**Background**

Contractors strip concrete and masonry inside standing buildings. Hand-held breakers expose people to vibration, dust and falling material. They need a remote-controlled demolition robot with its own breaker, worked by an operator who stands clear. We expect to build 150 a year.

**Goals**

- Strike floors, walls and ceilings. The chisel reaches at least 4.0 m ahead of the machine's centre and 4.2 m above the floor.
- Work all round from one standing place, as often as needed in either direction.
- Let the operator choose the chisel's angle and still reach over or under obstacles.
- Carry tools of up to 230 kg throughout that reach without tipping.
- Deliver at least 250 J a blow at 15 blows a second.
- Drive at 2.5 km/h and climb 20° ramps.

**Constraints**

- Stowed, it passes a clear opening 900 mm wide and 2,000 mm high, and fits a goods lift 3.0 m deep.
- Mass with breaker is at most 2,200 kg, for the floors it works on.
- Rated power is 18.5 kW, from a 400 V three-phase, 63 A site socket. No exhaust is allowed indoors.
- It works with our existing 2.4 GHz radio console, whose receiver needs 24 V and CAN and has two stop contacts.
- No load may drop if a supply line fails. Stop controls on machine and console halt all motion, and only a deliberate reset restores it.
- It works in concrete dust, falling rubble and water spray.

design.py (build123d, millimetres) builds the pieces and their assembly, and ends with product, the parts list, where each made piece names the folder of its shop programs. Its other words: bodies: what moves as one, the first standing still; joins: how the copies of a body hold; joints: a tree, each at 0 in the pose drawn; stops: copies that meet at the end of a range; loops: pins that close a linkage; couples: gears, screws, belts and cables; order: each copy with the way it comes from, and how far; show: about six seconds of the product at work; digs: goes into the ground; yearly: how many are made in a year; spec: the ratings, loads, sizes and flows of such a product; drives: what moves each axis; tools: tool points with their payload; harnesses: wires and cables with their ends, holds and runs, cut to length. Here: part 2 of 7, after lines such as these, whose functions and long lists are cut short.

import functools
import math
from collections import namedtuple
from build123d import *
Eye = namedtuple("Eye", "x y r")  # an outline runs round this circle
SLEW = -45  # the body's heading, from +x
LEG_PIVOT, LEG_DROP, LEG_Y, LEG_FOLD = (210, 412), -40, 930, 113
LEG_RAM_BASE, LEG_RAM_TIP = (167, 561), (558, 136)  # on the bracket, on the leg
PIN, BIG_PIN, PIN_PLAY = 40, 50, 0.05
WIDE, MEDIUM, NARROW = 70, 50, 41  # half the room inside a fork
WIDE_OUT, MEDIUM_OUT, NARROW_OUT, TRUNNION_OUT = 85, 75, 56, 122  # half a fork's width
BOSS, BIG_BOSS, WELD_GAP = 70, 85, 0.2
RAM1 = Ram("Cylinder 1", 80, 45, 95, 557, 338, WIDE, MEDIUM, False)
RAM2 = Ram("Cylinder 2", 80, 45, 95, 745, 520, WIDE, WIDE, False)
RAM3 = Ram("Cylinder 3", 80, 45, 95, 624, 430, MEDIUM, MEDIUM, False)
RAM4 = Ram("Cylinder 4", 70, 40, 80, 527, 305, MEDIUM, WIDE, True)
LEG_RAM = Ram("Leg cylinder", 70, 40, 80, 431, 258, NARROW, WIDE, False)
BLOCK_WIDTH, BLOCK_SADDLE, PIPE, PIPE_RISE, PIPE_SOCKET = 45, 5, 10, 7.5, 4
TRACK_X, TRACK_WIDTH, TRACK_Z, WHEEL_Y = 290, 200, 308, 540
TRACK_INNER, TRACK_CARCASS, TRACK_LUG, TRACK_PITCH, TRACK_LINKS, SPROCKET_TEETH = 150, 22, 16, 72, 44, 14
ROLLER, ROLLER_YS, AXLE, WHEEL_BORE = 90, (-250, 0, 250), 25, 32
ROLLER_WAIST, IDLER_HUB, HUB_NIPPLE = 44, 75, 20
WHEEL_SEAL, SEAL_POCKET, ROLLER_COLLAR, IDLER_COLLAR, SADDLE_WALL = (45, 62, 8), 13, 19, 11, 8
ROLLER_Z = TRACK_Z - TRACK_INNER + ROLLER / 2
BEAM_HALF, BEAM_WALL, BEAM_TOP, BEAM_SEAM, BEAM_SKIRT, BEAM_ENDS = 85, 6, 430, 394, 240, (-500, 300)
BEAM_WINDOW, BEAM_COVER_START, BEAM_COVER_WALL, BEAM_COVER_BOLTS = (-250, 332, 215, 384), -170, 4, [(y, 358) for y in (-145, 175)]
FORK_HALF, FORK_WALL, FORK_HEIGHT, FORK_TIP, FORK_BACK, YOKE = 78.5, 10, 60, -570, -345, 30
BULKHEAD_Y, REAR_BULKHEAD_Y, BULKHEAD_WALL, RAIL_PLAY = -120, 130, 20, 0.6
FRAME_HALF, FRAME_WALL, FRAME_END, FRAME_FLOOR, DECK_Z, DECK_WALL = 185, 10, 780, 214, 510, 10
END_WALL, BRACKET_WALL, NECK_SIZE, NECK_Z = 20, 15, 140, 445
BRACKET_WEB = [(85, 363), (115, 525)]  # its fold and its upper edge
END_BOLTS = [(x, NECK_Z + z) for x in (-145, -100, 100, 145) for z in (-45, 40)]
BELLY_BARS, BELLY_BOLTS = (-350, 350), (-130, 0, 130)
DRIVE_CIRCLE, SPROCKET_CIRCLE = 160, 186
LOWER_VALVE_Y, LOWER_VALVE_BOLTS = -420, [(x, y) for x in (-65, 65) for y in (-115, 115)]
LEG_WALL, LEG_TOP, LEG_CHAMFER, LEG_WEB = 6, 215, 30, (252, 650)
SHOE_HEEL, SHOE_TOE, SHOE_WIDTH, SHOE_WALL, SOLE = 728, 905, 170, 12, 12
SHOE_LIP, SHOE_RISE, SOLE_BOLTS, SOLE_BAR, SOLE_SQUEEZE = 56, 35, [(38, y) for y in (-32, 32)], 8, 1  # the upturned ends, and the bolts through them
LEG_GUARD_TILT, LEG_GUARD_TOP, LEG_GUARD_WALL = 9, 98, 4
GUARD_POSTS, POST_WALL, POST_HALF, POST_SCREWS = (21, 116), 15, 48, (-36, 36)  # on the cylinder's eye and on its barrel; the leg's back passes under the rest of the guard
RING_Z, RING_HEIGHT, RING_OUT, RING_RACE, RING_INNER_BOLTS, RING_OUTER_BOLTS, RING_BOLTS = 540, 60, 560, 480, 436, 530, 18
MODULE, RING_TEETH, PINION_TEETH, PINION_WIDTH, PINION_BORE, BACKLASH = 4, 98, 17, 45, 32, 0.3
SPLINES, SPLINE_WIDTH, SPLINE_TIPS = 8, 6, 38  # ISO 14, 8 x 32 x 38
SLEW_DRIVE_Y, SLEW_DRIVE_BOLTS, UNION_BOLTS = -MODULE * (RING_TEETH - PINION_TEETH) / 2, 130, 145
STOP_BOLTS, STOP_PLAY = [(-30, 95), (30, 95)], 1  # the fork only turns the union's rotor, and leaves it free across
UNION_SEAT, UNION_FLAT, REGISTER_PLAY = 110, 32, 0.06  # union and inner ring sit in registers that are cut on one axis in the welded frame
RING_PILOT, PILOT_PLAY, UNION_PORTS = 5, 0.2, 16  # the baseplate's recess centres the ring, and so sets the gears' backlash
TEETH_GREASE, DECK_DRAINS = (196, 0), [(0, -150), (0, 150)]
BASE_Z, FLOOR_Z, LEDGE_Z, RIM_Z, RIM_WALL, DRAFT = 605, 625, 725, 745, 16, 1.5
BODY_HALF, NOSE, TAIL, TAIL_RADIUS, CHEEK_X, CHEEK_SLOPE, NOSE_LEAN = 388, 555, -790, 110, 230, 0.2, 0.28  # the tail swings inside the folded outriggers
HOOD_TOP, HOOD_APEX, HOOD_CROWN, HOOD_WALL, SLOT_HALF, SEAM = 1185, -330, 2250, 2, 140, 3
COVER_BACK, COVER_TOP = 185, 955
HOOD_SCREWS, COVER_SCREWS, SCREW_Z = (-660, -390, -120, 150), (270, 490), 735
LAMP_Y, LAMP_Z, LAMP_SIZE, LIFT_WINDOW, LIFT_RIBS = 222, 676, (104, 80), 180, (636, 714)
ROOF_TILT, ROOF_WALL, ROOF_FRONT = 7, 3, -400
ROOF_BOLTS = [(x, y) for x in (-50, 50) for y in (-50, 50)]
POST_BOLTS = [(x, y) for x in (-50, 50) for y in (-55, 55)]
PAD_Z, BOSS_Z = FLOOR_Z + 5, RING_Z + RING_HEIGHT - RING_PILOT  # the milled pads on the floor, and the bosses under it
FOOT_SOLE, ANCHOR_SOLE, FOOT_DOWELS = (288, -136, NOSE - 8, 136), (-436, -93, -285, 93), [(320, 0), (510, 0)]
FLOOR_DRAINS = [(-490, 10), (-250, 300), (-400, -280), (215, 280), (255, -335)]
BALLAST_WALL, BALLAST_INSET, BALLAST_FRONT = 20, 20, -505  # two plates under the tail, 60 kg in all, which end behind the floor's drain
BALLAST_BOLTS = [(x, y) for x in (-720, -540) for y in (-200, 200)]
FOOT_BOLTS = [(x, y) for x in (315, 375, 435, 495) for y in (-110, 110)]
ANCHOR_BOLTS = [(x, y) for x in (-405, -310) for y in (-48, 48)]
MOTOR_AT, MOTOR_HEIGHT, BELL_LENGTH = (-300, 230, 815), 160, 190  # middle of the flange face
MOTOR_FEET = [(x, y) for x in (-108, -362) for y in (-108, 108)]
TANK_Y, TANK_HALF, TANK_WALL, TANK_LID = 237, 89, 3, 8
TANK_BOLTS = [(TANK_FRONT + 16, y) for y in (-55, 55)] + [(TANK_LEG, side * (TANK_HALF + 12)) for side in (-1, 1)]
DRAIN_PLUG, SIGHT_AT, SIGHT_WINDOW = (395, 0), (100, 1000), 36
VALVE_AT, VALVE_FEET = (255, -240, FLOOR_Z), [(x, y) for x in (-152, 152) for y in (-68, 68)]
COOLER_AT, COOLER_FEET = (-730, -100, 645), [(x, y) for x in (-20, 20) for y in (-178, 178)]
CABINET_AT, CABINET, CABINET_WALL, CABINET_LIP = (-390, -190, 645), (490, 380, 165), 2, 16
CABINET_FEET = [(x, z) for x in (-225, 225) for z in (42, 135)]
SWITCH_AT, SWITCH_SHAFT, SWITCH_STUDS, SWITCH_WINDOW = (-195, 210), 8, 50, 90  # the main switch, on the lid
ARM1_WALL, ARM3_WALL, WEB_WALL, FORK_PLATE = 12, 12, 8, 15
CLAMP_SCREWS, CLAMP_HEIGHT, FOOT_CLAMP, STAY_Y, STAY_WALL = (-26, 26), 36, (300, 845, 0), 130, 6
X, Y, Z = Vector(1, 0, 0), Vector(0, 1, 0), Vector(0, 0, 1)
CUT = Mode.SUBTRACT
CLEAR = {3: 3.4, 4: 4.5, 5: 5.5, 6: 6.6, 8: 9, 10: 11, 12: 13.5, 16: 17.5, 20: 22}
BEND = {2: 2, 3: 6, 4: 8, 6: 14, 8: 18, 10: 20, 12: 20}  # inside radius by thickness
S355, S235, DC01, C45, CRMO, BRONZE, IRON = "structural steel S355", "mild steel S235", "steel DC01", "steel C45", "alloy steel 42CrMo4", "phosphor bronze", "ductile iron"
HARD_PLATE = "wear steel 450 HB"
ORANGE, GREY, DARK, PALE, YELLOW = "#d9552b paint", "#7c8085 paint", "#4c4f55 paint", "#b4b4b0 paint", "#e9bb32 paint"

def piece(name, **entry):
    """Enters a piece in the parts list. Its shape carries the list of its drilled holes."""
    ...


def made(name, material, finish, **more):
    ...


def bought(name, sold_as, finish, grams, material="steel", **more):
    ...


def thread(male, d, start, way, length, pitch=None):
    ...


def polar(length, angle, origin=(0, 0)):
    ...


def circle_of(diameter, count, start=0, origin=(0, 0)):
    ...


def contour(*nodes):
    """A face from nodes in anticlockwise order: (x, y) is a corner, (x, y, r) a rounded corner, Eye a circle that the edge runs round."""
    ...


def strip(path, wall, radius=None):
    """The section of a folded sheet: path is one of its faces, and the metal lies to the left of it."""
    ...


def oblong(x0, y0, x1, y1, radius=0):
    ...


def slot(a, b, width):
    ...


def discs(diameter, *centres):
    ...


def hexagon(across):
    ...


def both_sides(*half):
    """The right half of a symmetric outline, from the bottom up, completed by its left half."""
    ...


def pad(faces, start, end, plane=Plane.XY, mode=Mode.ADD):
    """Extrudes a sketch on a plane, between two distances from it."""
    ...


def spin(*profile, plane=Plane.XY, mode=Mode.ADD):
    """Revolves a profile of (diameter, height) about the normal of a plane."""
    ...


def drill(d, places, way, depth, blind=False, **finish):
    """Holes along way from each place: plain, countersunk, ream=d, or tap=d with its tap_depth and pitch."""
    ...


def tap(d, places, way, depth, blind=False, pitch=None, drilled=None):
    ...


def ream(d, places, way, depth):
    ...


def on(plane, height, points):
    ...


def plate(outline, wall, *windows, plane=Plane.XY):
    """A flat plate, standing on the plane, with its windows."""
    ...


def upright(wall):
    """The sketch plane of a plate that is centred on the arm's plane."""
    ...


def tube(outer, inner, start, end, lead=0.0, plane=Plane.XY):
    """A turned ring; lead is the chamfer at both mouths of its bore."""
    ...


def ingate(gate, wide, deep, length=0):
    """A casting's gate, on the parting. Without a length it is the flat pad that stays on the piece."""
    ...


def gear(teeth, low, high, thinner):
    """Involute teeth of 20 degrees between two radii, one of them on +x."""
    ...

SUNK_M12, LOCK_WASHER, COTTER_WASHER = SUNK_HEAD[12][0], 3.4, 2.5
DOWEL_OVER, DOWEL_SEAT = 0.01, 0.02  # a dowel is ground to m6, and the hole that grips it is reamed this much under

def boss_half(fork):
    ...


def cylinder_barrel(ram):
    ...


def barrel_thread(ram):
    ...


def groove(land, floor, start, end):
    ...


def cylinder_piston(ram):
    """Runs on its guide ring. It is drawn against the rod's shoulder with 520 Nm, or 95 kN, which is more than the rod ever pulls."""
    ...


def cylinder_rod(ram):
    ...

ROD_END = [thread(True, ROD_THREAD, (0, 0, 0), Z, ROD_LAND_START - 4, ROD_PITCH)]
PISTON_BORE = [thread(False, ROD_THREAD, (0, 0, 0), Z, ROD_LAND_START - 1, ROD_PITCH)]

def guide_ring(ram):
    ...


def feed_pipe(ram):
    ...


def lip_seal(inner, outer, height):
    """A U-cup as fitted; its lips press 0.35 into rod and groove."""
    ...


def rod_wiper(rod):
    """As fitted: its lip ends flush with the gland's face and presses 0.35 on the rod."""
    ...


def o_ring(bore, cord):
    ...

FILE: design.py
@made("Piston 70", IRON, "steel", threads=PISTON_BORE)
def make_piston_70():
    return cylinder_piston(RAM4)


@bought("Guide ring 70", "piston guide tape 5.6 x 1.5, bronze-filled PTFE, scarf-cut for bore 70", "#8a5a32 plastic", 5, "PTFE", flexible=True)
def make_guide_ring_70():
    return guide_ring(RAM4)


@bought("Piston seal 70", "double-acting piston seal 70 x 60 x 8, NBR", "black rubber", 12, "rubber NBR")
def make_piston_seal_70():
    return lip_seal(RAM4.bore - 10, RAM4.bore, 7.5)


@bought("Rod seal 40", "hydraulic rod seal 40 x 50 x 7.3, polyurethane u-cup, 400 bar", "blue rubber", 6, "TPU")
def make_rod_seal_40():
    return lip_seal(RAM4.rod, RAM4.rod + 10, 7.3)


@bought("Wiper 40", "rod wiper seal 40 x 48 x 7, NBR", "black rubber", 3, "rubber NBR")
def make_wiper_40():
    return rod_wiper(RAM4.rod)


@bought("Gland ring 70", "O-ring 65 x 3, NBR", "black rubber", 2, "rubber NBR")
def make_gland_ring_70():
    return o_ring(RAM4.bore - 5, 3)


@made("Cylinder 1 barrel", S355, PALE, threads=barrel_thread(RAM1))
def make_cylinder_1_barrel():
    return cylinder_barrel(RAM1)


@made("Cylinder 1 rod", C45, "chrome", threads=ROD_END)
def make_cylinder_1_rod():
    return cylinder_rod(RAM1)


@made("Cylinder 1 pipe", S235, PALE)
def make_cylinder_1_pipe():
    return feed_pipe(RAM1)


@made("Cylinder 2 barrel", S355, PALE, threads=barrel_thread(RAM2))
def make_cylinder_2_barrel():
    return cylinder_barrel(RAM2)


@made("Cylinder 2 rod", C45, "chrome", threads=ROD_END)
def make_cylinder_2_rod():
    return cylinder_rod(RAM2)


@made("Cylinder 2 pipe", S235, PALE)
def make_cylinder_2_pipe():
    return feed_pipe(RAM2)


@made("Cylinder 3 barrel", S355, PALE, threads=barrel_thread(RAM3))
def make_cylinder_3_barrel():
    return cylinder_barrel(RAM3)


@made("Cylinder 3 rod", C45, "chrome", threads=ROD_END)
def make_cylinder_3_rod():
    return cylinder_rod(RAM3)


@made("Cylinder 3 pipe", S235, PALE)
def make_cylinder_3_pipe():
    return feed_pipe(RAM3)


@made("Cylinder 4 barrel", S355, PALE, threads=barrel_thread(RAM4))
def make_cylinder_4_barrel():
    return cylinder_barrel(RAM4)


@made("Cylinder 4 rod", C45, "chrome", threads=ROD_END)
def make_cylinder_4_rod():
    return cylinder_rod(RAM4)


@made("Cylinder 4 pipe", S235, PALE)
def make_cylinder_4_pipe():
    return feed_pipe(RAM4)


@made("Leg cylinder barrel", S355, PALE, threads=barrel_thread(LEG_RAM))
def make_leg_cylinder_barrel():
    return cylinder_barrel(LEG_RAM)


@made("Leg cylinder rod", C45, "chrome", threads=ROD_END)
def make_leg_cylinder_rod():
    return cylinder_rod(LEG_RAM)


@made("Leg cylinder pipe", S235, PALE)
def make_leg_cylinder_pipe():
    return feed_pipe(LEG_RAM)


# ================================================================ track frame
@made("Frame side", S355, DARK)
def make_frame_side():
    drive = (WHEEL_Y, TRACK_Z)
    with BuildPart() as side:
        plate(contour(*both_sides((660, FRAME_FLOOR, 60), (FRAME_END, 365), (FRAME_END, DECK_Z))), FRAME_WALL,
              *discs(132, drive), *discs(CLEAR[12], *circle_of(DRIVE_CIRCLE, 8, 22.5, drive)), slot((-60, 370), (60, 370), 50), plane=Plane.YZ.offset(-FRAME_WALL / 2))
    return side.part


def deck_plate(stock=0):
    """Stock is left in the union's seat."""
    with BuildPart() as deck:
        outline = [oblong(3 - FRAME_HALF, -FRAME_END, FRAME_HALF - 3, FRAME_END), *discs(412)]  # the round part shuts the slew gear in
        plate(outline, DECK_WALL, *discs(UNION_SEAT + REGISTER_PLAY - 2 * stock), *discs(10, *DECK_DRAINS), *discs(CLEAR[10], *[(x, y + LOWER_VALVE_Y) for x, y in LOWER_VALVE_BOLTS]))
        tap(10, on(Plane.XY, DECK_WALL, circle_of(UNION_BOLTS, 4, 0)), -Z, DECK_WALL)
    return deck.part


@made("Frame deck", S355, DARK)
def make_frame_deck():
    return deck_plate()


SEAT_FLOOR, SEAT_BORE, SEAT_CLAMPS = RING_Z - DECK_Z - DECK_WALL, 400, circle_of(RING_RACE + 20, 8, 22.5)


def seat_plate():
    with BuildPart() as seat:
        plate(discs(RING_RACE + 40), SEAT_FLOOR + RING_PILOT, *discs(SEAT_BORE))
    return seat.part


@made("Ring seat", S355, DARK)
def make_ring_seat():
    with BuildPart() as seat:
        add(seat_plate())
        pad(discs(RING_RACE + PILOT_PLAY), SEAT_FLOOR, SEAT_FLOOR + RING_PILOT, mode=CUT)
        drill(CLEAR[6], on(Plane.XY, 0, SEAT_CLAMPS), Z, SEAT_FLOOR + RING_PILOT)  # for the welding and milling fixture
        tap(12, on(Plane.XY, SEAT_FLOOR, circle_of(RING_INNER_BOLTS, RING_BOLTS)), -Z, SEAT_FLOOR)
    return seat.part


@made("Frame end", S355, DARK)
def make_frame_end():
    with BuildPart() as end:
        plate(oblong(-FRAME_HALF - 5, 360, FRAME_HALF + 5, 528, 8), END_WALL, oblong(-58, NECK_Z - 55, 58, NECK_Z + 55, 20), plane=Plane.XZ)
        tap(16, on(Plane.XZ, END_WALL, END_BOLTS), Y, END_WALL)
    return end.part


@made("Belly bar", S355, DARK)
def make_belly_bar():
    with BuildPart() as bar:
        plate(oblong(FRAME_WALL - FRAME_HALF, -20, FRAME_HALF - FRAME_WALL, 20), 15)
        tap(10, [(x, 0, 0) for x in BELLY_BOLTS], Z, 15)
    return bar.part


@made("Belly pan", S355, DARK)
def make_belly_pan():
    half = FRAME_HALF - FRAME_WALL - 6
    with BuildPart() as pan:
        pad(strip([(5 - FRAME_END, 355), (-660, FRAME_FLOOR), (660, FRAME_FLOOR), (FRAME_END - 5, 355)], 4), -half, half, Plane.YZ)
        pad(discs(CLEAR[10], *[(x, y) for x in BELLY_BOLTS for y in BELLY_BARS]), FRAME_FLOOR, FRAME_FLOOR + 4, mode=CUT)
    return pan.part


@made("Beam pad", S355, DARK)
def make_beam_pad():
    with BuildPart() as block:
        plate(oblong(-70, 255, 70, 330, 10), TRACK_X - BEAM_HALF - FRAME_HALF, plane=Plane.YZ.offset(FRAME_HALF))
    return block.part


@made("Beam top", S355, PALE)
def make_beam_top():
    back, front = BEAM_ENDS
    with BuildPart() as top:
        pad(strip([(BEAM_HALF, BEAM_SEAM), (BEAM_HALF, BEAM_TOP), (-BEAM_HALF, BEAM_TOP), (-BEAM_HALF, BEAM_SEAM)], BEAM_WALL), -front, -back, Plane.XZ)
        pad(oblong(-38, back - 20, 38, back + 100, 10), 415, 440, mode=CUT)  # clears the idler, which is drawn back 40 to fit the track
    return top.part


@made("Beam side", S355, PALE)
def make_beam_side():
    back, front = BEAM_ENDS
    tabs = [node for y in ROLLER_YS for node in ((y - 55, BEAM_SKIRT, 15), Eye(y, ROLLER_Z, 24), (y + 55, BEAM_SKIRT, 15))]
    outline = contour((back - 70, BEAM_SKIRT, 30), *tabs, (front + 45, BEAM_SKIRT, 15), (front + 30, 350, 60), (front, BEAM_SEAM), (back, BEAM_SEAM), (back - 70, 370, 30))
    with BuildPart() as side:
        plate(outline, BEAM_WALL, oblong(*BEAM_WINDOW, 10), *discs(CLEAR[12], *[(y, ROLLER_Z) for y in ROLLER_YS]), plane=Plane.YZ.offset(-BEAM_WALL / 2))
    return side.part


@made("Cover lug", S355, PALE)
def make_cover_lug():
    """Bridges the beam's window from behind"""
    with BuildPart() as lug:
        plate(oblong(-16, -34, 16, 34, 3), FORK_PLATE)
        tap(12, [(0, 0, 0)], Z, FORK_PLATE)
    return lug.part


@made("Beam cover", S235, PALE)
def make_beam_cover():
    """Lies sunk in the beam's window, and keeps rubble off the track's tension cylinder; the release valve stays free beside it."""
    _, low, end, high = BEAM_WINDOW
    with BuildPart() as cover:
        plate(oblong(BEAM_COVER_START, low + 2, end - 2, high - 2, 8), BEAM_COVER_WALL, *discs(CLEAR[12], *BEAM_COVER_BOLTS), plane=Plane.YZ.offset(-BEAM_COVER_WALL / 2))
    return cover.part


@made("Beam bulkhead", S355, PALE)
def make_beam_bulkhead():
    inside = BEAM_HALF - BEAM_WALL
    with BuildPart() as wall:
        plate(oblong(-inside, 255, inside, 336), BULKHEAD_WALL, plane=Plane.XZ.offset(-BULKHEAD_WALL))
        drill(CLEAR[12], [(x, 0, TRACK_Z) for x in (-20, 20)], Y, BULKHEAD_WALL)
    return wall.part


@made("Axle saddle", S355, PALE)
def make_axle_saddle():
    """Bears on a roller's collar, so that the axle's bolt carries no weight"""
    with BuildPart() as saddle:
        plate(oblong(-26, 9, 26, 50, 2), SADDLE_WALL, *discs(WHEEL_SEAL[0]), plane=Plane.YZ.offset(-SADDLE_WALL / 2))
    return saddle.part


@made("Fork rail", S355, PALE)
def make_fork_rail():
    with BuildPart() as rail:
        Box(12, 200, 12)
    return rail.part


# ================================================================ tracks
@made("Fork arm", S355, DARK)
def make_fork_arm():
    with BuildPart() as arm:
        plate(contour((FORK_TIP + WHEEL_Y, -FORK_HEIGHT / 2, 10), (FORK_BACK - YOKE + WHEEL_Y, -FORK_HEIGHT / 2), (FORK_BACK - YOKE + WHEEL_Y, FORK_HEIGHT / 2), (FORK_TIP + WHEEL_Y, FORK_HEIGHT / 2, 10)), FORK_WALL)
        drill(CLEAR[12], [(0, 0, FORK_WALL)], -Z, FORK_WALL, countersink=SUNK_M12)
    return arm.part


@made("Fork yoke", S355, DARK)
def make_fork_yoke():
    with BuildPart() as yoke:
        Box(2 * FORK_HALF, YOKE, FORK_HEIGHT)
        drill(CLEAR[12], [(0, YOKE / 2, 0)], -Y, YOKE)
    return yoke.part


@made("Idler disc", S355, DARK)
def make_idler_disc():
    with BuildPart() as disc:
        plate(discs(2 * TRACK_INNER), 25, *discs(IDLER_HUB + WELD_GAP), *discs(56, *circle_of(182, 5)), plane=Plane.XY.offset(-12.5))
    return disc.part


ROLLER_ROOM, IDLER_ROOM = BEAM_HALF - BEAM_WALL - ROLLER_COLLAR, FORK_HALF - FORK_WALL - IDLER_COLLAR  # half the room between a wheel's collars


def sealed_wheel(room, rim, waist, nipple):
    """A hub with a seat for a bush, and outside that a pocket for a seal, at each end."""
    seat, pocket = boss_half(room), WHEEL_SEAL[1]
    end = seat + SEAL_POCKET
    side = [(waist, 37), (rim, 37)] * (waist < rim) + [(rim, end - 2), (rim - 4, end), (pocket + 1, end), (pocket, end - 0.5), (pocket, seat), (WHEEL_BORE + 2, seat), (WHEEL_BORE, seat - 1)]
    with BuildPart() as wheel:
        spin(*[(d, -z) for d, z in side[::-1]], *side)
        tap(6, [(-waist / 2, 0, nipple)], X, (waist - WHEEL_BORE) / 2 + 1)
    return wheel.part


@made("Idler hub", S355, DARK)
def make_idler_hub():
    return sealed_wheel(IDLER_ROOM, IDLER_HUB, IDLER_HUB, HUB_NIPPLE)


@made("Track roller", C45, "blackened steel")
def make_track_roller():
    return sealed_wheel(ROLLER_ROOM, ROLLER, ROLLER_WAIST, 0)


def wheel_collar(length):
    """Pressed on the axle's end: it takes the bush's thrust, and the seal runs on it."""
    outer, bore = WHEEL_SEAL[0], AXLE - PIN_PLAY - 0.05
    with BuildPart() as collar:
        spin((bore + 1, 0), (outer - 1, 0), (outer, 1), (outer, length), (bore, length), (bore, 0.5))
    return collar.part


@made("Roller collar", C45, "steel")
def make_roller_collar():
    return wheel_collar(ROLLER_COLLAR)


@made("Idler collar", C45, "steel")
def make_idler_collar():
    return wheel_collar(IDLER_COLLAR)


@bought("Wheel seal", "radial shaft seal 45 x 62 x 8 with dust lip, NBR", "black rubber", 20, "rubber NBR")
def make_wheel_seal():
    return lip_seal(*WHEEL_SEAL)


def wheel_axle(half):
    with BuildPart() as axle:
        spin((0, -half), (AXLE - 2, -half), (AXLE - PIN_PLAY, 1 - half), (AXLE - PIN_PLAY, half - 1), (AXLE - 2, half), (0, half))
        for way in (Z, -Z):
            tap(12, [way * half], -way, 29, blind=True)
    return axle.part


@made("Roller axle", CRMO, "steel")
def make_roller_axle():
    return wheel_axle(BEAM_HALF - BEAM_WALL)


@made("Idler axle", CRMO, "steel")
def make_idler_axle():
    return wheel_axle(FORK_HALF - FORK_WALL)


@made("Sprocket", HARD_PLATE, DARK)
def make_sprocket():
    step = 360 / SPROCKET_TEETH
    teeth = [(*polar(r, step * k + a), 4) for k in range(SPROCKET_TEETH) for r, a in ((TRACK_INNER, -7), (TRACK_INNER + 20, -2.5), (TRACK_INNER + 20, 2.5), (TRACK_INNER, 7))]
    with BuildPart() as sprocket:
        plate(contour(*teeth), 20, *discs(160.4), plane=Plane.XY.offset(-10))
        drill(CLEAR[10], on(Plane.XY, 10, circle_of(SPROCKET_CIRCLE, 8)), -Z, 20)
    return sprocket.part


def along_track(distance):
    """A plane on the track's inner face: x across it, z outward."""
    straight, bend = 2 * WHEEL_Y, TRACK_PITCH * SPROCKET_TEETH / 2
    lap, rest = divmod(distance, straight + bend)
    turn = 180 * max(rest - straight, 0) / bend
    return Plane(Rot(-180 * lap, 0, 0) * Pos(0, min(rest, straight) - WHEEL_Y, 0) * Rot(-turn, 0, 0) * Pos(0, 0, TRACK_INNER))


@bought("Rubber track", "rubber track belt 200 x 72 x 44, steel cords", "#4b4b48 rubber", 38000, "rubber NR")
def make_rubber_track():
    half = TRACK_WIDTH / 2
    with BuildPart() as track:
        plate(slot((-WHEEL_Y, 0), (WHEEL_Y, 0), 2 * (TRACK_INNER + TRACK_CARCASS)), TRACK_WIDTH, slot((-WHEEL_Y, 0), (WHEEL_Y, 0), 2 * TRACK_INNER), plane=Plane.YZ.offset(-half))
        lug = contour((-22, TRACK_CARCASS - 4), (22, TRACK_CARCASS - 4), (14, TRACK_CARCASS + TRACK_LUG), (-14, TRACK_CARCASS + TRACK_LUG))
        horn = contour((-8, -21), (8, -21), (16, 3), (-16, 3))
        blocks, windows = [], []
        for k in range(TRACK_LINKS):
            link = along_track(TRACK_PITCH * k)
            spans = [(lug, -half, 20), (lug, 40, half)] if k % 2 else [(lug, -half, -40), (lug, -20, half)]
            blocks += [link * Solid.extrude(Plane.YZ.offset(a) * face, X * (b - a)) for face, a, b in (*spans, (horn, -34, -16), (horn, 16, 34))]
            windows.append(along_track(TRACK_PITCH * (k + 0.5)) * Solid.extrude(Plane.YZ.offset(-13) * contour((-22, -4), (22, -4), (11, 23), (-11, 23)), X * 26))
        add(blocks)
        add(windows, mode=CUT)
    return track.part


TRAVEL_DRIVE = "hydraulic travel motor 12 cm3 with planetary gearbox 36:1, counterbalance valve and spring brake"


@bought("Travel motor", TRAVEL_DRIVE, DARK, 11000, threads=[thread(False, 12, (x, y, FRAME_HALF - TRACK_X), Z, 22) for x, y in circle_of(DRIVE_CIRCLE, 8, 22.5)])
def make_travel_motor():
    seat = FRAME_HALF - TRACK_X
    with BuildPart() as motor:
        spin((0, seat - 85), (110, seat - 85), (130, seat - 70), (130, seat), (186, seat), (186, seat + 26), (150, seat + 32), (150, -45), (0, -45))
        pad(discs(12, *circle_of(DRIVE_CIRCLE, 8, 22.5)), seat, seat + 22, mode=CUT)
    return motor.part


@bought("Travel hub", TRAVEL_DRIVE, PALE, 12000, threads=[thread(False, 10, (x, y, -10), -Z, 18) for x, y in circle_of(SPROCKET_CIRCLE, 8)])
def make_travel_hub():
    with BuildPart() as hub:
        spin((0, -45), (165, -45), (165, -28), (208, -28), (208, -10), (160, -10), (160, 78), (150, 85), (130, 85), (126, 81), (0, 81))
        pad(discs(10, *circle_of(SPROCKET_CIRCLE, 8)), -28, -10, mode=CUT)
        pad([Pos(x, 0) * hexagon(17) for x in (-42, 42)], 81, 86)  # filling and level plugs
    return hub.part


TENSIONER = "hydraulic track tension cylinder 50 x 60 with reducing, non-return and release valves and accumulator 0.16 l"


@bought("Tension cylinder", TENSIONER, "zinc steel", 4200, threads=[thread(False, 12, (x, 0, 0), Z, 20) for x in (-20, 20)])
def make_tension_cylinder():
    with BuildPart() as body:
        spin((0, 0), (66, 0), (66, 170), (40, 170), (40, 70), (0, 70))
        pad(oblong(-45, 25, 45, 85, 4), 40, 110)
        spin((0, -150), (40, -150), (56, -130), (56, 10), (24, 30), (24, 40), (0, 40), plane=Plane((0, 62, 0)))
        pad(Pos(56, 80) * hexagon(22), -74, 74, Plane.YZ)  # release valve
        pad(discs(12, (-20, 0), (20, 0)), 0, 20, mode=CUT)
    return body.part


@bought("Tension ram", TENSIONER, "chrome", 1200, threads=[thread(False, 12, (0, 0, BULKHEAD_Y - FORK_BACK), -Z, 25)])
def make_tension_ram():
    end = BULKHEAD_Y - FORK_BACK
    with BuildPart() as ram:
        spin((0, 110), (40, 110), (40, end), (12, end), (12, end - 25), (0, end - 25))
    return ram.part


@bought("Lower valve block", "load-sensing proportional valve block, 6 sections, 24 V, spools with A and B open to tank in neutral, with CAN driver module", "blackened steel", 14000, threads=[thread(False, 10, (x, y, 0), -Z, 20) for x, y in LOWER_VALVE_BOLTS])
def make_lower_valve_block():
    with BuildPart() as block:
        pad(oblong(-80, -130, 80, 130, 4), -110, 0)
        pad(discs(34, *[(x, -100 + 40 * k) for k in range(6) for x in (-45, 45)]), -160, -110)  # solenoids
        pad(discs(10, *LOWER_VALVE_BOLTS), -20, 0, mode=CUT)
    return block.part


# ================================================================ outriggers
@made("Bracket flange", S355, GREY)
def make_bracket_flange():
    with BuildPart() as flange:
        plate(oblong(-170, 360, 170, 528, 15), BRACKET_WALL, oblong(-58, NECK_Z - 55, 58, NECK_Z + 55, 20), *discs(CLEAR[16], *END_BOLTS), plane=Plane.XZ)
    return flange.part


@made("Bracket neck", S355, GREY)
def make_bracket_neck():
    half = NECK_SIZE / 2
    with BuildPart() as neck:
        plate(oblong(-half, -half, half, half, 20), LEG_Y - NARROW_OUT - FRAME_END - END_WALL - BRACKET_WALL, oblong(10 - half, 10 - half, half - 10, half - 10, 10))
    return neck.part


LIFTING_EYE, COVER_BOLTS = (0, 578), [(-72, 500), (72, 500), (0, 375)]


def bracket_plate(outer):
    outline = both_sides((0, 355), (120, 355), Eye(*LEG_PIVOT, 55), Eye(*LEG_RAM_BASE, 45), (80, 535, 22), Eye(*LIFTING_EYE, 42))[1:]
    with BuildPart() as cheek:
        plate(contour(*outline), FORK_PLATE, *discs(BOSS + WELD_GAP, *both_sides(LEG_PIVOT)), *discs(36, LIFTING_EYE), oblong(-55, NECK_Z - 52, 55, NECK_Z + 52, 20), plane=Plane.XZ)
        ream(PIN, on(Plane.XZ, FORK_PLATE, both_sides(LEG_RAM_BASE)), Y, FORK_PLATE)
        if outer:
            tap(8, on(Plane.XZ, FORK_PLATE, COVER_BOLTS), Y, FORK_PLATE)
    return cheek.part


@made("Bracket inner plate", S355, GREY)
def make_bracket_inner_plate():
    return bracket_plate(outer=False)


@made("Bracket outer plate", S355, GREY)
def make_bracket_outer_plate():
    return bracket_plate(outer=True)


@made("Bracket web", S355, GREY)
def make_bracket_web():
    """Boxes the two plates, so that both bear a dragged foot. It is open at the top for the hoses, and has a drain"""
    with BuildPart() as web:
        pad(strip([(-x, z) for x, z in BRACKET_WEB[::-1]] + BRACKET_WEB, WEB_WALL), -NARROW, NARROW, Plane.XZ)
        pad(discs(30), 0, WEB_WALL, Plane.XY.offset(BRACKET_WEB[0][1]), CUT)
    return web.part


@made("Bracket cover", S355, GREY)
def make_bracket_cover():
    with BuildPart() as cover:
        plate(contour(*both_sides((70, 360, 60), (135, 470, 20), (95, 528, 15))), 4, *discs(CLEAR[8], *COVER_BOLTS), plane=Plane.XZ)
    return cover.part


def on_leg(x, z):
    """A point of the standing leg, in the leg's own axes: x along its back, from the pivot."""
    point = Vector(x - LEG_PIVOT[0], z - LEG_PIVOT[1]).rotate(Axis.Z, -LEG_DROP)
    return point.X, point.Y


def chamfered_channel(half, rim, top, chamfer):
    return [(half, rim), (half, top - chamfer), (half - chamfer, top), (chamfer - half, top), (-half, top - chamfer), (-half, rim)]


@made("Leg side", S355, GREY)
def make_leg_side():
    start, end = LEG_WEB
    shoulder, shoe = LEG_TOP - LEG_CHAMFER, SOLE + SHOE_WALL
    outline = contour(Eye(0, 0, 60), (*on_leg(748, 84), 30), on_leg(752, shoe), on_leg(892, shoe), (end + 30, shoulder - 14), (end, shoulder), (start, shoulder), (-35, 92, 30))
    with BuildPart() as side:
        plate(outline, LEG_WALL, *discs(BOSS + WELD_GAP, (0, 0), LEG_RAM_TIP), slot(on_leg(812, 80), on_leg(838, 80), 22), plane=upright(LEG_WALL))
    return side.part


@made("Leg back", S355, GREY)
def make_leg_back():
    with BuildPart() as back:
        pad(strip(chamfered_channel(WIDE + 3, 0, LEG_TOP, LEG_CHAMFER - 3)[1:-1], LEG_WALL), *LEG_WEB, Plane.YZ)
    return back.part


LEG_BELLY, LEG_TOE = (on_leg(270, 322), on_leg(735, 96)), (on_leg(882, 30), (664, 168))


@made("Leg belly", S355, GREY)
def make_leg_belly():
    with BuildPart() as belly:
        plate(oblong(0, -WIDE, round(math.dist(*LEG_BELLY)), WIDE), LEG_WALL)
    return belly.part


@made("Leg toe", S355, GREY)
def make_leg_toe():
    long = round(math.dist(*LEG_TOE))
    with BuildPart() as toe:
        plate(oblong(0, -WIDE, long, WIDE), LEG_WALL, slot((45, 0), (long - 45, 0), 50))  # lashing eye
    return toe.part


SHOE_FACE = [polar(SHOE_LIP, 180 - SHOE_RISE, (SHOE_HEEL, SOLE)), (SHOE_HEEL, SOLE), (SHOE_TOE, SOLE), polar(SHOE_LIP, SHOE_RISE, (SHOE_TOE, SOLE))]
SHOE_ENDS = [Plane(Pos(x, 0, SOLE) * Rot(0, 0, turn) * Rot(0, -SHOE_RISE, 0)) for x, turn in ((SHOE_HEEL, 180), (SHOE_TOE, 0))]  # their undersides


def shoe_layer(path, wall, half, radius=None):
    with BuildPart() as layer:
        pad(strip(path, wall, radius), -half, half, Plane.XZ)
        fillet([edge for edge in layer.edges() if abs(edge.length - wall) < 0.01 and edge.center().Z > 3 * SOLE], 38)
        for end in SHOE_ENDS:
            pad(discs(CLEAR[10] + 1, *SOLE_BOLTS), -SOLE, SHOE_WALL, end, CUT)
    return layer.part


@made("Shoe", S235, GREY)
def make_shoe():
    return shoe_layer(SHOE_FACE, SHOE_WALL, SHOE_WIDTH / 2)

@made("Shoe sole", "rubber NR", "black rubber")
def make_shoe_sole():
    """Wraps round heel and toe, so that it lands and drags on a curve, and is clamped clear of the ground. It is belting with three fabric plies"""
    return shoe_layer(SHOE_FACE[::-1], SOLE, SHOE_WIDTH / 2 - 2, BEND[SHOE_WALL] + SHOE_WALL)


@made("Sole bar", S235, GREY)
def make_sole_bar():
    x, half = SOLE_BOLTS[1]
    with BuildPart() as bar:
        plate(oblong(x - 10, -half - 22, x + 10, half + 22, 8), SOLE_BAR)
        tap(10, on(Plane.XY, SOLE_BAR, SOLE_BOLTS), -Z, SOLE_BAR)
    return bar.part


@made("Leg guard", S355, GREY)
def make_leg_guard():
    with BuildPart() as guard:
        pad(strip(chamfered_channel(WIDE + LEG_WALL + 8, -12, LEG_GUARD_TOP, 30), LEG_GUARD_WALL), -20, 420, Plane.YZ)
        pad(contour((-20, -12, 12), (408, -12, 12), (420, 55), (420, 110), (8, 110), (8, 55)), -100, 100, Plane.XZ, Mode.INTERSECT)
        pad(discs(CLEAR[8], *[(x, y) for x in GUARD_POSTS for y in POST_SCREWS]), 80, 110, mode=CUT)
    return guard.part


POST_TOP = LEG_GUARD_TOP - LEG_GUARD_WALL


def guard_support(x, outline, *windows, blind=True):
    """Bears the guard from fold to fold. A step of 1 kN on the guard's end pulls 1.4 kN on each rear screw."""
    with BuildPart() as post:
        plate(contour(*both_sides(*outline, (POST_HALF, POST_TOP, 2))), POST_WALL, *windows, plane=Plane.YZ.offset(x - POST_WALL / 2))
        tap(8, [(x, y, POST_TOP) for y in POST_SCREWS], -Z, 14, blind)
    return post.part


@made("Guard post", S355, PALE)
def make_guard_post():
    """Straddles the valve, and stands on the barrel's flanks."""
    axis, room = (POST_WALL / 2 - GUARD_POSTS[1]) * math.tan(math.radians(LEG_GUARD_TILT)), BLOCK_WIDTH / 2 + 4
    return guard_support(GUARD_POSTS[1], [(POST_HALF, axis + 4, 3)], *discs(LEG_RAM.tube + 0.6, (0, axis)), oblong(-room, axis, room, POST_TOP - 26, 6))


@made("Guard stay", S355, PALE)
def make_guard_stay():
    """Its stem rises from the eye, between the two hoses."""
    foot = math.sqrt((BOSS / 2) ** 2 - (GUARD_POSTS[0] - POST_WALL / 2) ** 2)
    return guard_support(GUARD_POSTS[0], [(12, foot), (12, POST_TOP - 14, 6), (POST_HALF, POST_TOP - 14, 4)], blind=False)


# ================================================================ slew
SLEW_RING = "four-point ball slewing bearing 560 x 384 x 60, internal gear m4 z98, lip seals"
SLEW_DRIVE = "hydraulic slew motor 50 cm3 with planetary gearbox 5:1, counterbalance valve, relief valves set to cap the slew ring's torque at 3.3 kNm, and spring brake"
SLEW_VALVE_TOP, SLEW_PORTS = 195, {-1: (-8, -102), 1: (-8, -64)}
UNION = "rotary union, 3 ways 250 bar and a leak-oil way, with slip ring 4 x 10 A"


@bought("Slew ring inner", SLEW_RING, "blackened steel", 21000)
def make_slew_ring_inner():
    pitch, high = MODULE * RING_TEETH / 2, RING_HEIGHT - 10
    with BuildPart() as ring:
        plate(discs(RING_RACE), high, Rot(0, 0, SLEW - 90) * gear(RING_TEETH, pitch - 0.8 * MODULE, pitch + 1.25 * MODULE, -BACKLASH), *discs(CLEAR[12], *circle_of(RING_INNER_BOLTS, RING_BOLTS)))
        pad(discs(20, *circle_of(RING_INNER_BOLTS, RING_BOLTS)), high - 13, high, mode=CUT)
    return ring.part


@bought("Slew ring outer", SLEW_RING, "blackened steel", 24000, threads=[thread(False, 12, (x, y, RING_HEIGHT), -Z, 30) for x, y in circle_of(RING_OUTER_BOLTS, RING_BOLTS, 10)])
def make_slew_ring_outer():
    with BuildPart() as ring:
        tube(RING_OUT, RING_RACE + 0.1, 10, RING_HEIGHT)
        pad(discs(12, *circle_of(RING_OUTER_BOLTS, RING_BOLTS, 10)), RING_HEIGHT - 30, RING_HEIGHT, mode=CUT)
    return ring.part


@bought("Slew motor", SLEW_DRIVE, DARK, 17000)
def make_slew_motor():
    with BuildPart() as motor:
        spin((45.1, -27), (99.9, -27), (99.9, 0), (150, 0), (150, 15), (110, 15), (110, 150), (96, 156), (0, 156), (0, 30), (45.1, 30))
        pad(oblong(-42, -42, 42, 42, 14), 156, 250)
        pad(oblong(-22, -118, 22, -38, 3), 128, SLEW_VALVE_TOP)  # dual counterbalance valve, which brakes the slewing body
        pad(discs(CLEAR[10], *circle_of(SLEW_DRIVE_BOLTS, 6)), 0, 15, mode=CUT)
    return motor.part


def splines(play=0):
    """The straight teeth of the slew shaft, less their play."""
    return [Rot(0, 0, 360 * k / SPLINES) * oblong(0, (play - SPLINE_WIDTH) / 2, SPLINE_TIPS / 2 - 5 * play, (SPLINE_WIDTH - play) / 2) for k in range(SPLINES)]


@bought("Slew shaft", SLEW_DRIVE, "steel", 1100, threads=[thread(False, 12, (0, 0, 1), Z, 28)])
def make_slew_shaft():
    with BuildPart() as shaft:
        spin((0, 1), (PINION_BORE - 0.04, 1), (PINION_BORE - 0.04, PINION_WIDTH), (45, PINION_WIDTH), (45, 115), (0, 115))
        pad(splines(0.06), 1, PINION_WIDTH)
        pad(discs(12), 1, 29, mode=CUT)
    return shaft.part


@made("Slew pinion", CRMO, "steel")
def make_slew_pinion():
    pitch = MODULE * PINION_TEETH / 2
    with BuildPart() as pinion:
        plate(gear(PINION_TEETH, pitch - 1.25 * MODULE, pitch + MODULE, BACKLASH), PINION_WIDTH, *discs(PINION_BORE))
        pad(splines(), 0, PINION_WIDTH, mode=CUT)
    return pinion.part


@made("Pinion washer", C45, "blackened steel")
def make_pinion_washer():
    with BuildPart() as washer:
        spin((CLEAR[12], 0), (50, 0), (50, 9), (48, 10), (SUNK_M12, 10), (CLEAR[12], 10 - (SUNK_M12 - CLEAR[12]) / 2))
    return washer.part


@bought("Union housing", UNION, "blackened steel", 9000)
def make_union_housing():
    with BuildPart() as housing:
        spin((0, -130), (UNION_SEAT, -130), (UNION_SEAT, 0), (168, 0), (168, 12), (80.1, 12), (80.1, -99.9), (90.1, -99.9), (90.1, -110), (0, -110))
        pad(discs(CLEAR[10], *circle_of(UNION_BOLTS, 4)), 0, 12, mode=CUT)
    return housing.part


@bought("Union rotor", UNION, "steel", 7000)
def make_union_rotor():
    with BuildPart() as rotor:
        spin((0, -110), (90, -110), (90, -100), (80, -100), (80, 195), (56, 195), (56, 245), (0, 245))
        pad([oblong(UNION_FLAT, -50, 50, 50), oblong(-50, -50, -UNION_FLAT, 50)], PAD_Z - DECK_Z - DECK_WALL, 195, mode=CUT)  # flats for the torque stop and the ports
    return rotor.part


@bought("Union seal", "radial shaft seal 80 x 100 x 10 with dust lip, NBR", "black rubber", 45, "rubber NBR")
def make_union_seal():
    return lip_seal(80, 100, 10)


@made("Torque stop", S355, DARK)
def make_torque_stop():
    with BuildPart() as stop:
        plate(contour(*both_sides((UNION_FLAT + STOP_PLAY, 45), (UNION_FLAT + STOP_PLAY, -25), (55, -25, 8), (55, 115, 8))), 10, *discs(CLEAR[10], *STOP_BOLTS))
    return stop.part


# ================================================================ baseplate and covers
def body_plan(inset, nose=NOSE, corner=30):
    """The body seen from above, inset from the skin of its covers."""
    side, lean = BODY_HALF - inset, math.hypot(1, CHEEK_SLOPE)
    cheek = CHEEK_X - inset * (lean - 1) / CHEEK_SLOPE
    left = [(nose - inset, side - CHEEK_SLOPE * (nose - inset - cheek), max(corner - inset, 6)), (cheek, side, 60 - inset), (TAIL + inset, side, TAIL_RADIUS - inset)]
    return contour(*left, *[(x, -y, r) for x, y, r in left[::-1]])


def cheek_plane(side):
    """The skin's corner facet: x runs forward on the right and backward on the left, y up, z outward."""
    normal = Vector(CHEEK_SLOPE, side, 0).normalized()
    return Plane((CHEEK_X, side * BODY_HALF, 0), x_dir=Z.cross(normal), z_dir=normal)


def rim_screws(side, cover):
    """Where the screws of a hood or front cover sit on its skin, and the way out."""
    if cover:
        cheek = cheek_plane(side)
        return [(cheek.from_local_coords((side * (CHEEK_X - x), SCREW_Z, 0)), cheek.z_dir) for x in COVER_SCREWS] + [(Vector(COVER_BACK + 18, side * BODY_HALF, SCREW_Z), Y * side)]
    return [(Vector(x, side * BODY_HALF, SCREW_Z), Y * side) for x in HOOD_SCREWS] + [(Vector(TAIL, side * 200, SCREW_Z), -X)]


BASE_NOSE, BASE_GATE = NOSE - 4, (Plane((TAIL - 2, 0, FLOOR_Z), x_dir=-X), 50, 20)
ROOF_SCREWS = [Vector(TAIL + HOOD_WALL - ROOF_WALL, y, SCREW_Z) for y in (-90, 90)]
LAMP_BOLTS = [(NOSE - 75, y) for y in (-32, 32)]
ROOF = Pos(HOOD_APEX, 0, HOOD_TOP - HOOD_CROWN) * Rot(0, -ROOF_TILT, 0) * Pos(0, 0, HOOD_CROWN - HOOD_WALL - 0.1)  # underside of the roof, over its post
POST_X = round(ROOF.position.X)
GREASE_PUMP_AT, GREASE_PUMP_BOLTS = (-20, -325, FLOOR_Z), [(-52, 0), (52, 0)]
FRAME_EARTH = Vector(-520, -150, FLOOR_Z)
SPOT_FACE, PLUG_HOLE = 24, 44  # under the ring's screws, and under the tank's drain plug


def drafted(*levels):
    """The baseplate's plan lofted through (height, inset) levels."""
    return Solid.make_loft([(Plane.XY.offset(z) * body_plan(inset, BASE_NOSE, 36)).outer_wire() for z, inset in levels], ruled=True)


def base_windows():
    """Cored openings in the rim: two for the headlights, each in a flared recess, and two as lifting eyes."""
    wide, high = LAMP_SIZE
    mouth = lambda x, y, flare: (Plane.YZ.offset(x) * oblong(y - wide / 2 - flare, LAMP_Z - high / 2 - 2, y + wide / 2 + flare, LAMP_Z + high / 2 + 2, 18)).outer_wire()
    lamps = [Solid.make_loft([mouth(x, y, flare) for x, flare in ((NOSE - 40, 3), (NOSE - 12, 3), (NOSE, 22), (NOSE + 50, 22))], ruled=True) for y in (-LAMP_Y, LAMP_Y)]
    eyes = [Solid.extrude(cheek_plane(side).offset(-40) * oblong(-side * LIFT_WINDOW - 85, 645, -side * LIFT_WINDOW + 85, 705, 18), cheek_plane(side).z_dir * 90) for side in (1, -1)]
    return lamps + eyes


def base_pads(grow):
    """The seats of the arm's two soles, the torque stop and the slew drive."""
    fields = [(*FOOT_SOLE[:2], FOOT_SOLE[2] - 4, FOOT_SOLE[3]), ANCHOR_SOLE, (-60, -60, 60, 118)]
    return [oblong(x0 - grow, y0 - grow, x1 + grow, y1 + grow, 10 + grow) for x0, y0, x1, y1 in fields] + discs(154 + 2 * grow, (0, SLEW_DRIVE_Y))


def base_bosses(grow):
    """Ribs under the rows of the arm's bolts, which deepen their threads."""
    return [slot(bolts[k], bolts[k - 2], 44 + 2 * grow) for bolts in (FOOT_BOLTS, ANCHOR_BOLTS) for k in (0, 1)]


def base_casting(stock=0):
    """The baseplate as the pattern gives it, parted at the floor; stock is left on the pads."""
    lean = (RIM_Z - FLOOR_Z) * math.tan(math.radians(DRAFT))
    with BuildPart() as base:
        add(drafted((BASE_Z, 14), (FLOOR_Z, -2), (RIM_Z, lean - 2)))
        add(drafted((FLOOR_Z, RIM_WALL + 8), (FLOOR_Z + 6, RIM_WALL + 2), (RIM_Z + 1, RIM_WALL + 2 - lean)), mode=CUT)
        pad(contour(*both_sides((SLOT_HALF - 3, FLOOR_Z), (SLOT_HALF + 3, RIM_Z + 5))), NOSE - 60, NOSE + 10, Plane.YZ, CUT)  # the arm's gate
        spin((0, BOSS_Z - stock), (RING_OUT + 16 - stock, BOSS_Z - stock), *[(RING_OUT + 16, BOSS_Z)] * bool(stock), (RING_OUT + 20, BASE_Z), (0, BASE_Z))
        for foot, top in zip(base_pads(2), base_pads(-2 * stock / (PAD_Z - FLOOR_Z))):
            loft([Pos(0, 0, FLOOR_Z) * foot, Pos(0, 0, PAD_Z + stock) * top])
        for foot, top in zip(base_bosses(3), base_bosses(0)):
            loft([Pos(0, 0, BASE_Z) * foot, Pos(0, 0, BOSS_Z + 1) * top])
        for side in (1, -1):  # a rib under and over each lifting eye
            for z in LIFT_RIBS:
                loft([cheek_plane(side).offset(out) * slot((-side * LIFT_WINDOW - 72, z), (-side * LIFT_WINDOW + 72, z), wide) for out, wide in ((-1, 16), (8, 10))])
    return base.part


def at_floor(origin, points):
    return [(origin[0] + x, origin[1] + y, FLOOR_Z) for x, y in points]


@made("Baseplate", IRON, DARK)
def make_baseplate():
    floor, seat, ring_bolts = FLOOR_Z - BASE_Z, FLOOR_Z - BOSS_Z, circle_of(RING_OUTER_BOLTS, RING_BOLTS, 10)
    with BuildPart() as base:
        add([base_casting(), ingate(*BASE_GATE)])
        add(base_windows(), mode=CUT)
        pad(body_plan(-20) - body_plan(HOOD_WALL, BASE_NOSE, 36), LEDGE_Z, RIM_Z, mode=CUT)  # rebate for the covers
        pad(discs(RING_OUT + PILOT_PLAY), BOSS_Z, RING_Z + RING_HEIGHT, mode=CUT)
        pad(discs(100, (0, 0), (0, SLEW_DRIVE_Y)) + discs(PLUG_HOLE, (DRAIN_PLUG[0], TANK_Y)), BOSS_Z, PAD_Z, mode=CUT)
        pad(discs(SPOT_FACE, *ring_bolts), FLOOR_Z - 1, FLOOR_Z, mode=CUT)
        drill(CLEAR[12], at_floor((0, 0), ring_bolts), -Z, seat)
        drill(25, at_floor((0, 0), FLOOR_DRAINS), -Z, floor)
        tap(20, on(Plane.XY, PAD_Z, FOOT_BOLTS + ANCHOR_BOLTS), -Z, PAD_Z - BOSS_Z)
        ream(16 - DOWEL_SEAT, on(Plane.XY, PAD_Z, FOOT_DOWELS), -Z, PAD_Z - BASE_Z)
        tap(10, on(Plane.XY, PAD_Z, circle_of(SLEW_DRIVE_BOLTS, 6, 0, (0, SLEW_DRIVE_Y)) + STOP_BOLTS), -Z, seat)
        tap(10, at_floor(MOTOR_AT, MOTOR_FEET) + at_floor((0, TANK_Y), TANK_BOLTS) + at_floor(VALVE_AT, VALVE_FEET) + at_floor((POST_X, 0), POST_BOLTS), -Z, seat)
        tap(8, at_floor(COOLER_AT, COOLER_FEET) + at_floor(CABINET_AT, [(x, -z) for x, z in CABINET_FEET]) + at_floor((0, LAMP_Y), LAMP_BOLTS) + at_floor((0, -LAMP_Y), LAMP_BOLTS)
            + at_floor(GREASE_PUMP_AT, GREASE_PUMP_BOLTS), -Z, seat)
        tap(6, [FRAME_EARTH, (*TEETH_GREASE, FLOOR_Z)], -Z, floor + RING_PILOT)
        tap(16, on(Plane.XY, BASE_Z, BALLAST_BOLTS), Z, floor)
        for place, out in [screw for side in (1, -1) for cover in (False, True) for screw in rim_screws(side, cover)]:
            tap(6, [place - out * HOOD_WALL], -out, RIM_WALL)
        tap(6, [place + X * ROOF_WALL for place in ROOF_SCREWS], X, RIM_WALL)
    return base.part


@made("Ballast plate", S235, DARK)
def make_ballast_plate():
    """Its smaller holes clear the studs under motor, cooler and cabinet."""
    back, half, corner = TAIL + BALLAST_INSET, BODY_HALF - BALLAST_INSET, TAIL_RADIUS - BALLAST_INSET
    feet = at_floor(MOTOR_AT, MOTOR_FEET) + at_floor(COOLER_AT, COOLER_FEET) + at_floor(CABINET_AT, [(x, -z) for x, z in CABINET_FEET])
    studs = [(x, y) for x, y, _ in feet if x < BALLAST_FRONT]
    with BuildPart() as ballast:
        plate(contour((back, -half, corner), (BALLAST_FRONT, -half), (BALLAST_FRONT, half), (back, half, corner)), BALLAST_WALL,
              *discs(CLEAR[16], *BALLAST_BOLTS), *discs(14, *studs))
    return ballast.part


@functools.cache
def skin(inset):
    """The left half of the body under its covers: crowned top, sloping shoulder, corner facet and leaning nose."""
    crown = Axis((HOOD_APEX, 0, HOOD_TOP - HOOD_CROWN), Y)
    nose = Plane((NOSE, 0, RIM_Z), z_dir=(1, 0, NOSE_LEAN)).offset(-inset)
    with BuildPart() as body:
        with BuildSketch(Plane.YZ.offset(HOOD_APEX), mode=Mode.PRIVATE) as section:
            add(contour((0, 300), (500, 300), (500, HOOD_TOP - 260), (325, HOOD_TOP, 70), (0, HOOD_TOP)))
            if inset:
                offset(amount=-inset, kind=Kind.INTERSECTION)
        revolve(section.sketch.rotate(crown, -25), crown, 62)
        pad(body_plan(inset, NOSE + 100), LEDGE_Z, HOOD_TOP + 10, mode=Mode.INTERSECT)
        split(bisect_by=Plane((0, SLOT_HALF, 0), z_dir=Y))
        split(bisect_by=Plane((NOSE + 40, 0, 0), z_dir=-X))
        walls = [face for face in body.faces() if abs(face.normal_at().Z) < 0.01 and face.center().Y > SLOT_HALF + 1 and face.center().X < NOSE]
        fillet([edge for face in walls for edge in face.edges() if edge.bounding_box().min.Z > LEDGE_Z + 1], 30 - inset)
        split(bisect_by=nose, keep=Keep.BOTTOM)
        fillet([edge for edge in body.faces().filter_by(nose)[0].edges() if edge.center().Z > LEDGE_Z + 1 and edge.center().Y > SLOT_HALF + 1], 20 - inset)
    return body.part


PANEL = [(-650, 790, 40), (95, 790, 40), (95, 935, 40), (-90, 1015, 150), (-650, 1015, 40)]  # the recess in each side
INNER_PANEL = [(-500, 845, 25), (20, 845, 25), (20, 915, 25), (-100, 965, 100), (-500, 965, 25)]  # and a second step within it
PANEL_DEPTH, INNER_DEPTH = 6, 4
VENT_SLOT, VENT_ROWS = 11, range(765, 1040, 16)
VENTS = [slot((165, z), (265, z), VENT_SLOT) for z in VENT_ROWS]
HOOD_EAR = 175


def side_recess(outline, start, depth, grow):
    """A recess in the hood's side, with flanks of 30 degrees; grow is the sheet's thickness for its inner face."""
    rim = contour(*outline).outer_wire()
    levels = ((3, 3 * math.sqrt(3) + 2 * grow), (-depth - grow, -depth * math.sqrt(3) + (2 - math.sqrt(3)) * grow))
    return Solid.make_loft([Plane.XZ.offset(start - BODY_HALF - out) * rim.offset_2d(wider) for out, wider in levels], ruled=True)


def hood_form(inset):
    return skin(inset) - side_recess(PANEL, 0, PANEL_DEPTH, inset) - side_recess(INNER_PANEL, PANEL_DEPTH, INNER_DEPTH, inset)


def hood(side):
    with BuildPart() as shell:
        add(hood_form(0))
        add(hood_form(HOOD_WALL), mode=CUT)
        pad(oblong(COVER_BACK - SEAM, 600, 800, COVER_TOP + SEAM, SEAM), -500, 0, Plane.XZ, CUT)
        pad(VENTS, TAIL - 5, TAIL + 10, Plane.YZ, CUT)
        if side < 0:
            mirror(about=Plane.XZ, mode=Mode.REPLACE)
        for place, out in rim_screws(side, cover=False) + [((ROOF * Pos(0, side * HOOD_EAR, HOOD_WALL + 0.1)).position, Plane(ROOF).z_dir)]:
            drill(CLEAR[6], [place], -out, HOOD_WALL + 1)
        if side > 0:
            drill(SIGHT_WINDOW, [(SIGHT_AT[0], BODY_HALF, SIGHT_AT[1])], -Y, 9)
        else:
            drill(SWITCH_WINDOW, [(CABINET_AT[0] + SWITCH_AT[0], PANEL_DEPTH - BODY_HALF, CABINET_AT[2] + SWITCH_AT[1])], Y, HOOD_WALL)
    return shell.part


@made("Left hood", DC01, ORANGE)
def make_left_hood():
    return hood(1)


@made("Right hood", DC01, ORANGE)
def make_right_hood():
    return hood(-1)


def front_cover(side):
    corner = skin(0) & Solid.make_box(500, 400, COVER_TOP - LEDGE_Z - 1, Plane((COVER_BACK, SLOT_HALF - 1, LEDGE_Z + 1)))
    with BuildPart() as cover:
        for face in corner.faces():
            if face.normal_at().dot(X + Y) > 0.5:
                thicken(face, -HOOD_WALL)
        if side < 0:
            mirror(about=Plane.XZ, mode=Mode.REPLACE)
        for place, out in rim_screws(side, cover=True):
            drill(CLEAR[6], [place], -out, HOOD_WALL)
    return cover.part


@made("Left front cover", DC01, "#565c66 paint")
def make_left_front_cover():
    return front_cover(1)


@made("Right front cover", DC01, "#565c66 paint")
def make_right_front_cover():
    return front_cover(-1)


BEACON_AT, AERIAL_AT, LEAD_AT, STOP_AT, RESET_AT = (-115, -90), (-115, 90), (95, -72), (-60, 1075), (45, 1075)  # on the roof, and on its back wall


@made("Roof", S235, GREY)
def make_roof():
    top, back = Plane(ROOF).offset(ROOF_WALL), TAIL + HOOD_WALL - ROOF_WALL
    height = lambda x: top.origin.Z + (x - top.origin.X) * math.tan(math.radians(ROOF_TILT))
    with BuildPart() as roof:
        pad(strip([(ROOF_FRONT, height(ROOF_FRONT)), (back, height(back)), (back, LEDGE_Z)], ROOF_WALL, 30), 2 - SLOT_HALF, SLOT_HALF - 2, Plane.XZ)
        pad([*discs(CLEAR[10], *ROOF_BOLTS), *discs(12.5, BEACON_AT, AERIAL_AT), *discs(40, LEAD_AT)], -ROOF_WALL, 0, top, CUT)
        grille = [slot((y - 54, z), (y + 54, z), VENT_SLOT) for y in (-66, 66) for z in VENT_ROWS]
        pad([*grille, *discs(22.3, STOP_AT, RESET_AT), *discs(CLEAR[6], *[(p.Y, p.Z) for p in ROOF_SCREWS])], back, back + ROOF_WALL, Plane.YZ, CUT)
    return roof.part


POST, POST_PLATE, RADIO_Z = 60, 10, 980


@made("Post foot", S355, DARK)
def make_post_foot():
    with BuildPart() as foot:
        plate(oblong(-68, -72, 68, 72, 10), POST_PLATE, *discs(CLEAR[10], *POST_BOLTS), *discs(20))
    return foot.part


@made("Roof post", S355, DARK)
def make_roof_post():
    half = POST / 2
    with BuildPart() as post:
        plate(oblong(-half, -half, half, half, 8), 600, oblong(4 - half, 4 - half, half - 4, half - 4, 4), plane=Plane((POST_X, 0, FLOOR_Z + POST_PLATE)))
        split(bisect_by=Plane(ROOF).offset(-POST_PLATE), keep=Keep.BOTTOM)
        tap(4, [(POST_X + half, 0, RADIO_Z + z) for z in (-68, 68)], -X, 4)
    return post.part


@made("Post head", S355, DARK)
def make_post_head():
    reach = HOOD_EAR + 18
    with BuildPart() as head:
        plate(contour(*both_sides((15, -reach, 6), (20, -125), (68, -68, 10), (68, 68, 10), (20, 125), (15, reach, 6))), POST_PLATE, plane=Plane.XY.offset(-POST_PLATE))
        tap(10, on(Plane.XY, 0, ROOF_BOLTS), -Z, POST_PLATE)
        tap(6, [(0, HOOD_EAR, 0), (0, -HOOD_EAR, 0)], -Z, POST_PLATE)
    return head.part


MAST, MAST_TOP, CABLE_ARM_TURN, CABLE_ARM_TOP, CABLE_ARM_LENGTH, LEAD_CLAMPS = 76, 1300, 145, 1375, 600, (345, 585)
MAST_X = round((ROOF * Pos(0, 0, ROOF_WALL + POST_PLATE)).position.X)


@made("Mast foot", S355, GREY)
def make_mast_foot():
    with BuildPart() as foot:
        plate(oblong(-68, -68, 68, 68, 12), POST_PLATE, *discs(CLEAR[10], *ROOF_BOLTS), *discs(20))
    return foot.part


@made("Mast", S355, GREY)
def make_mast():
    with BuildPart() as mast:
        tube(MAST, MAST - 10, 1100, MAST_TOP, plane=Plane((MAST_X, 0, 0)))
        split(bisect_by=Plane(ROOF).offset(ROOF_WALL + POST_PLATE))
    return mast.part


@made("Cable arm side", S355, GREY)
def make_cable_arm_side():
    outline = contour((-62, -150, 12), (45, -150, 12), (75, -78, 40), (CABLE_ARM_LENGTH, -45, 12), (CABLE_ARM_LENGTH, 0), (-5, 0, 30), (-62, -90, 20))
    with BuildPart() as side:
        plate(outline, 4, *[slot((x, -34), (x + 70, -34), 18) for x in (110, 230)], *discs(28, (15, -45)), plane=upright(4))
    return side.part


@made("Cable arm top", S355, GREY)
def make_cable_arm_top():
    with BuildPart() as top:
        pad(oblong(120, -MAST / 2, CABLE_ARM_LENGTH, MAST / 2), -6, 0)
        tap(6, [(x, y, 0) for x in LEAD_CLAMPS for y in (-20, 20)], -Z, 6)
    return top.part


LEAD = 24  # the supply lead's diameter


@bought("Lead clamp", "split cable clamp DIN 3015, 24 mm, polypropylene", "black plastic", 40, "PP")
def make_lead_clamp():
    with BuildPart() as clamp:
        plate(oblong(-29, 0, 29, CLAMP_HEIGHT, 3), 30, *discs(LEAD, (0, CLAMP_HEIGHT / 2)), plane=Plane.YZ.offset(-15))
        pad(discs(CLEAR[6], (0, -20), (0, 20)), 0, CLAMP_HEIGHT, mode=CUT)
    return clamp.part


HEADLIGHT = "LED work lamp 24 V 20 W with foot"


@bought("Headlight", HEADLIGHT, "black paint", 650, "aluminium")
def make_headlight():
    wide, high = LAMP_SIZE
    with BuildPart() as lamp:
        pad(oblong(-wide / 2, LAMP_Z - high / 2, wide / 2, LAMP_Z + high / 2, 18), NOSE - 60, NOSE - 16, Plane.YZ)
        pad(contour((NOSE - 86, FLOOR_Z), (NOSE - 45, FLOOR_Z), (NOSE - 45, LAMP_Z), (NOSE - 64, LAMP_Z), (NOSE - 64, FLOOR_Z + 5), (NOSE - 86, FLOOR_Z + 5)), -42, 42, Plane.XZ)
        pad(discs(CLEAR[8], *LAMP_BOLTS), FLOOR_Z, FLOOR_Z + 5, mode=CUT)
    return lamp.part


@bought("Headlight lens", HEADLIGHT, "#f4fbff plastic", 50, "PC")
def make_headlight_lens():
    wide, high = LAMP_SIZE
    with BuildPart() as lens:
        pad(oblong(4 - wide / 2, LAMP_Z + 2 - high / 2, wide / 2 - 4, LAMP_Z + high / 2 - 2, 24), NOSE - 16, NOSE - 8, Plane.YZ)
        fillet(lens.faces().sort_by(Axis.X)[-1].edges(), 5)
    return lens.part


@bought("Warning lamp", "LED beacon 24 V 5 W, amber, M12 stud", "#f0a020 plastic", 150, "PC", threads=[thread(True, 12, (0, 0, 0), -Z, 16)])
def make_warning_lamp():
    with BuildPart() as lamp:
        spin((0, -16), (12, -16), (12, 0), (70, 0), (70, 14), (62, 16), (58, 46), (40, 56), (0, 58))
    return lamp.part


@bought("Aerial", "stub aerial 2.4 GHz, M12 stud", "black plastic", 60, "ABS", threads=[thread(True, 12, (0, 0, 0), -Z, 16)])
def make_aerial():
    with BuildPart() as aerial:
        spin((0, -16), (12, -16), (12, 0), (36, 0), (34, 10), (22, 16), (18, 56), (0, 58))
    return aerial.part


@piece("Thin nut M12", bought="ISO4035 M12")
def make_thin_nut_m12():
    with BuildPart() as nut:
        plate(hexagon(18), 6, *discs(12))
    return nut.part


@bought("Roof grommet", "rubber grommet 40 x 30 x 3", "black rubber", 10, "rubber EPDM")
def make_roof_grommet():
    with BuildPart() as grommet:
        spin((30, -3), (46, -3), *groove(46, 40, 0, ROOF_WALL), (46, 6), (30, 6))
    return grommet.part


STOP_BUTTON = "mushroom emergency stop switch, IP67, two break contacts"


@bought("Stop button", STOP_BUTTON, "red plastic", 28, "PA6", threads=[thread(True, 22, (0, 0, 0), -Z, 13, 1.5)])
def make_stop_button():
    with BuildPart() as button:
        spin((0, -13), (22, -13), (22, 0), (29.5, 0), (29.5, 11), (20, 11), (20, 20), (40, 22), (40, 33), (30, 39), (0, 39))
    return button.part


def contact_block():
    with BuildPart() as block:
        pad(oblong(-15, -20, 15, 20, 3), -47, -ROOF_WALL)
        pad(discs(22), -14, 0, mode=CUT)
    return block.part
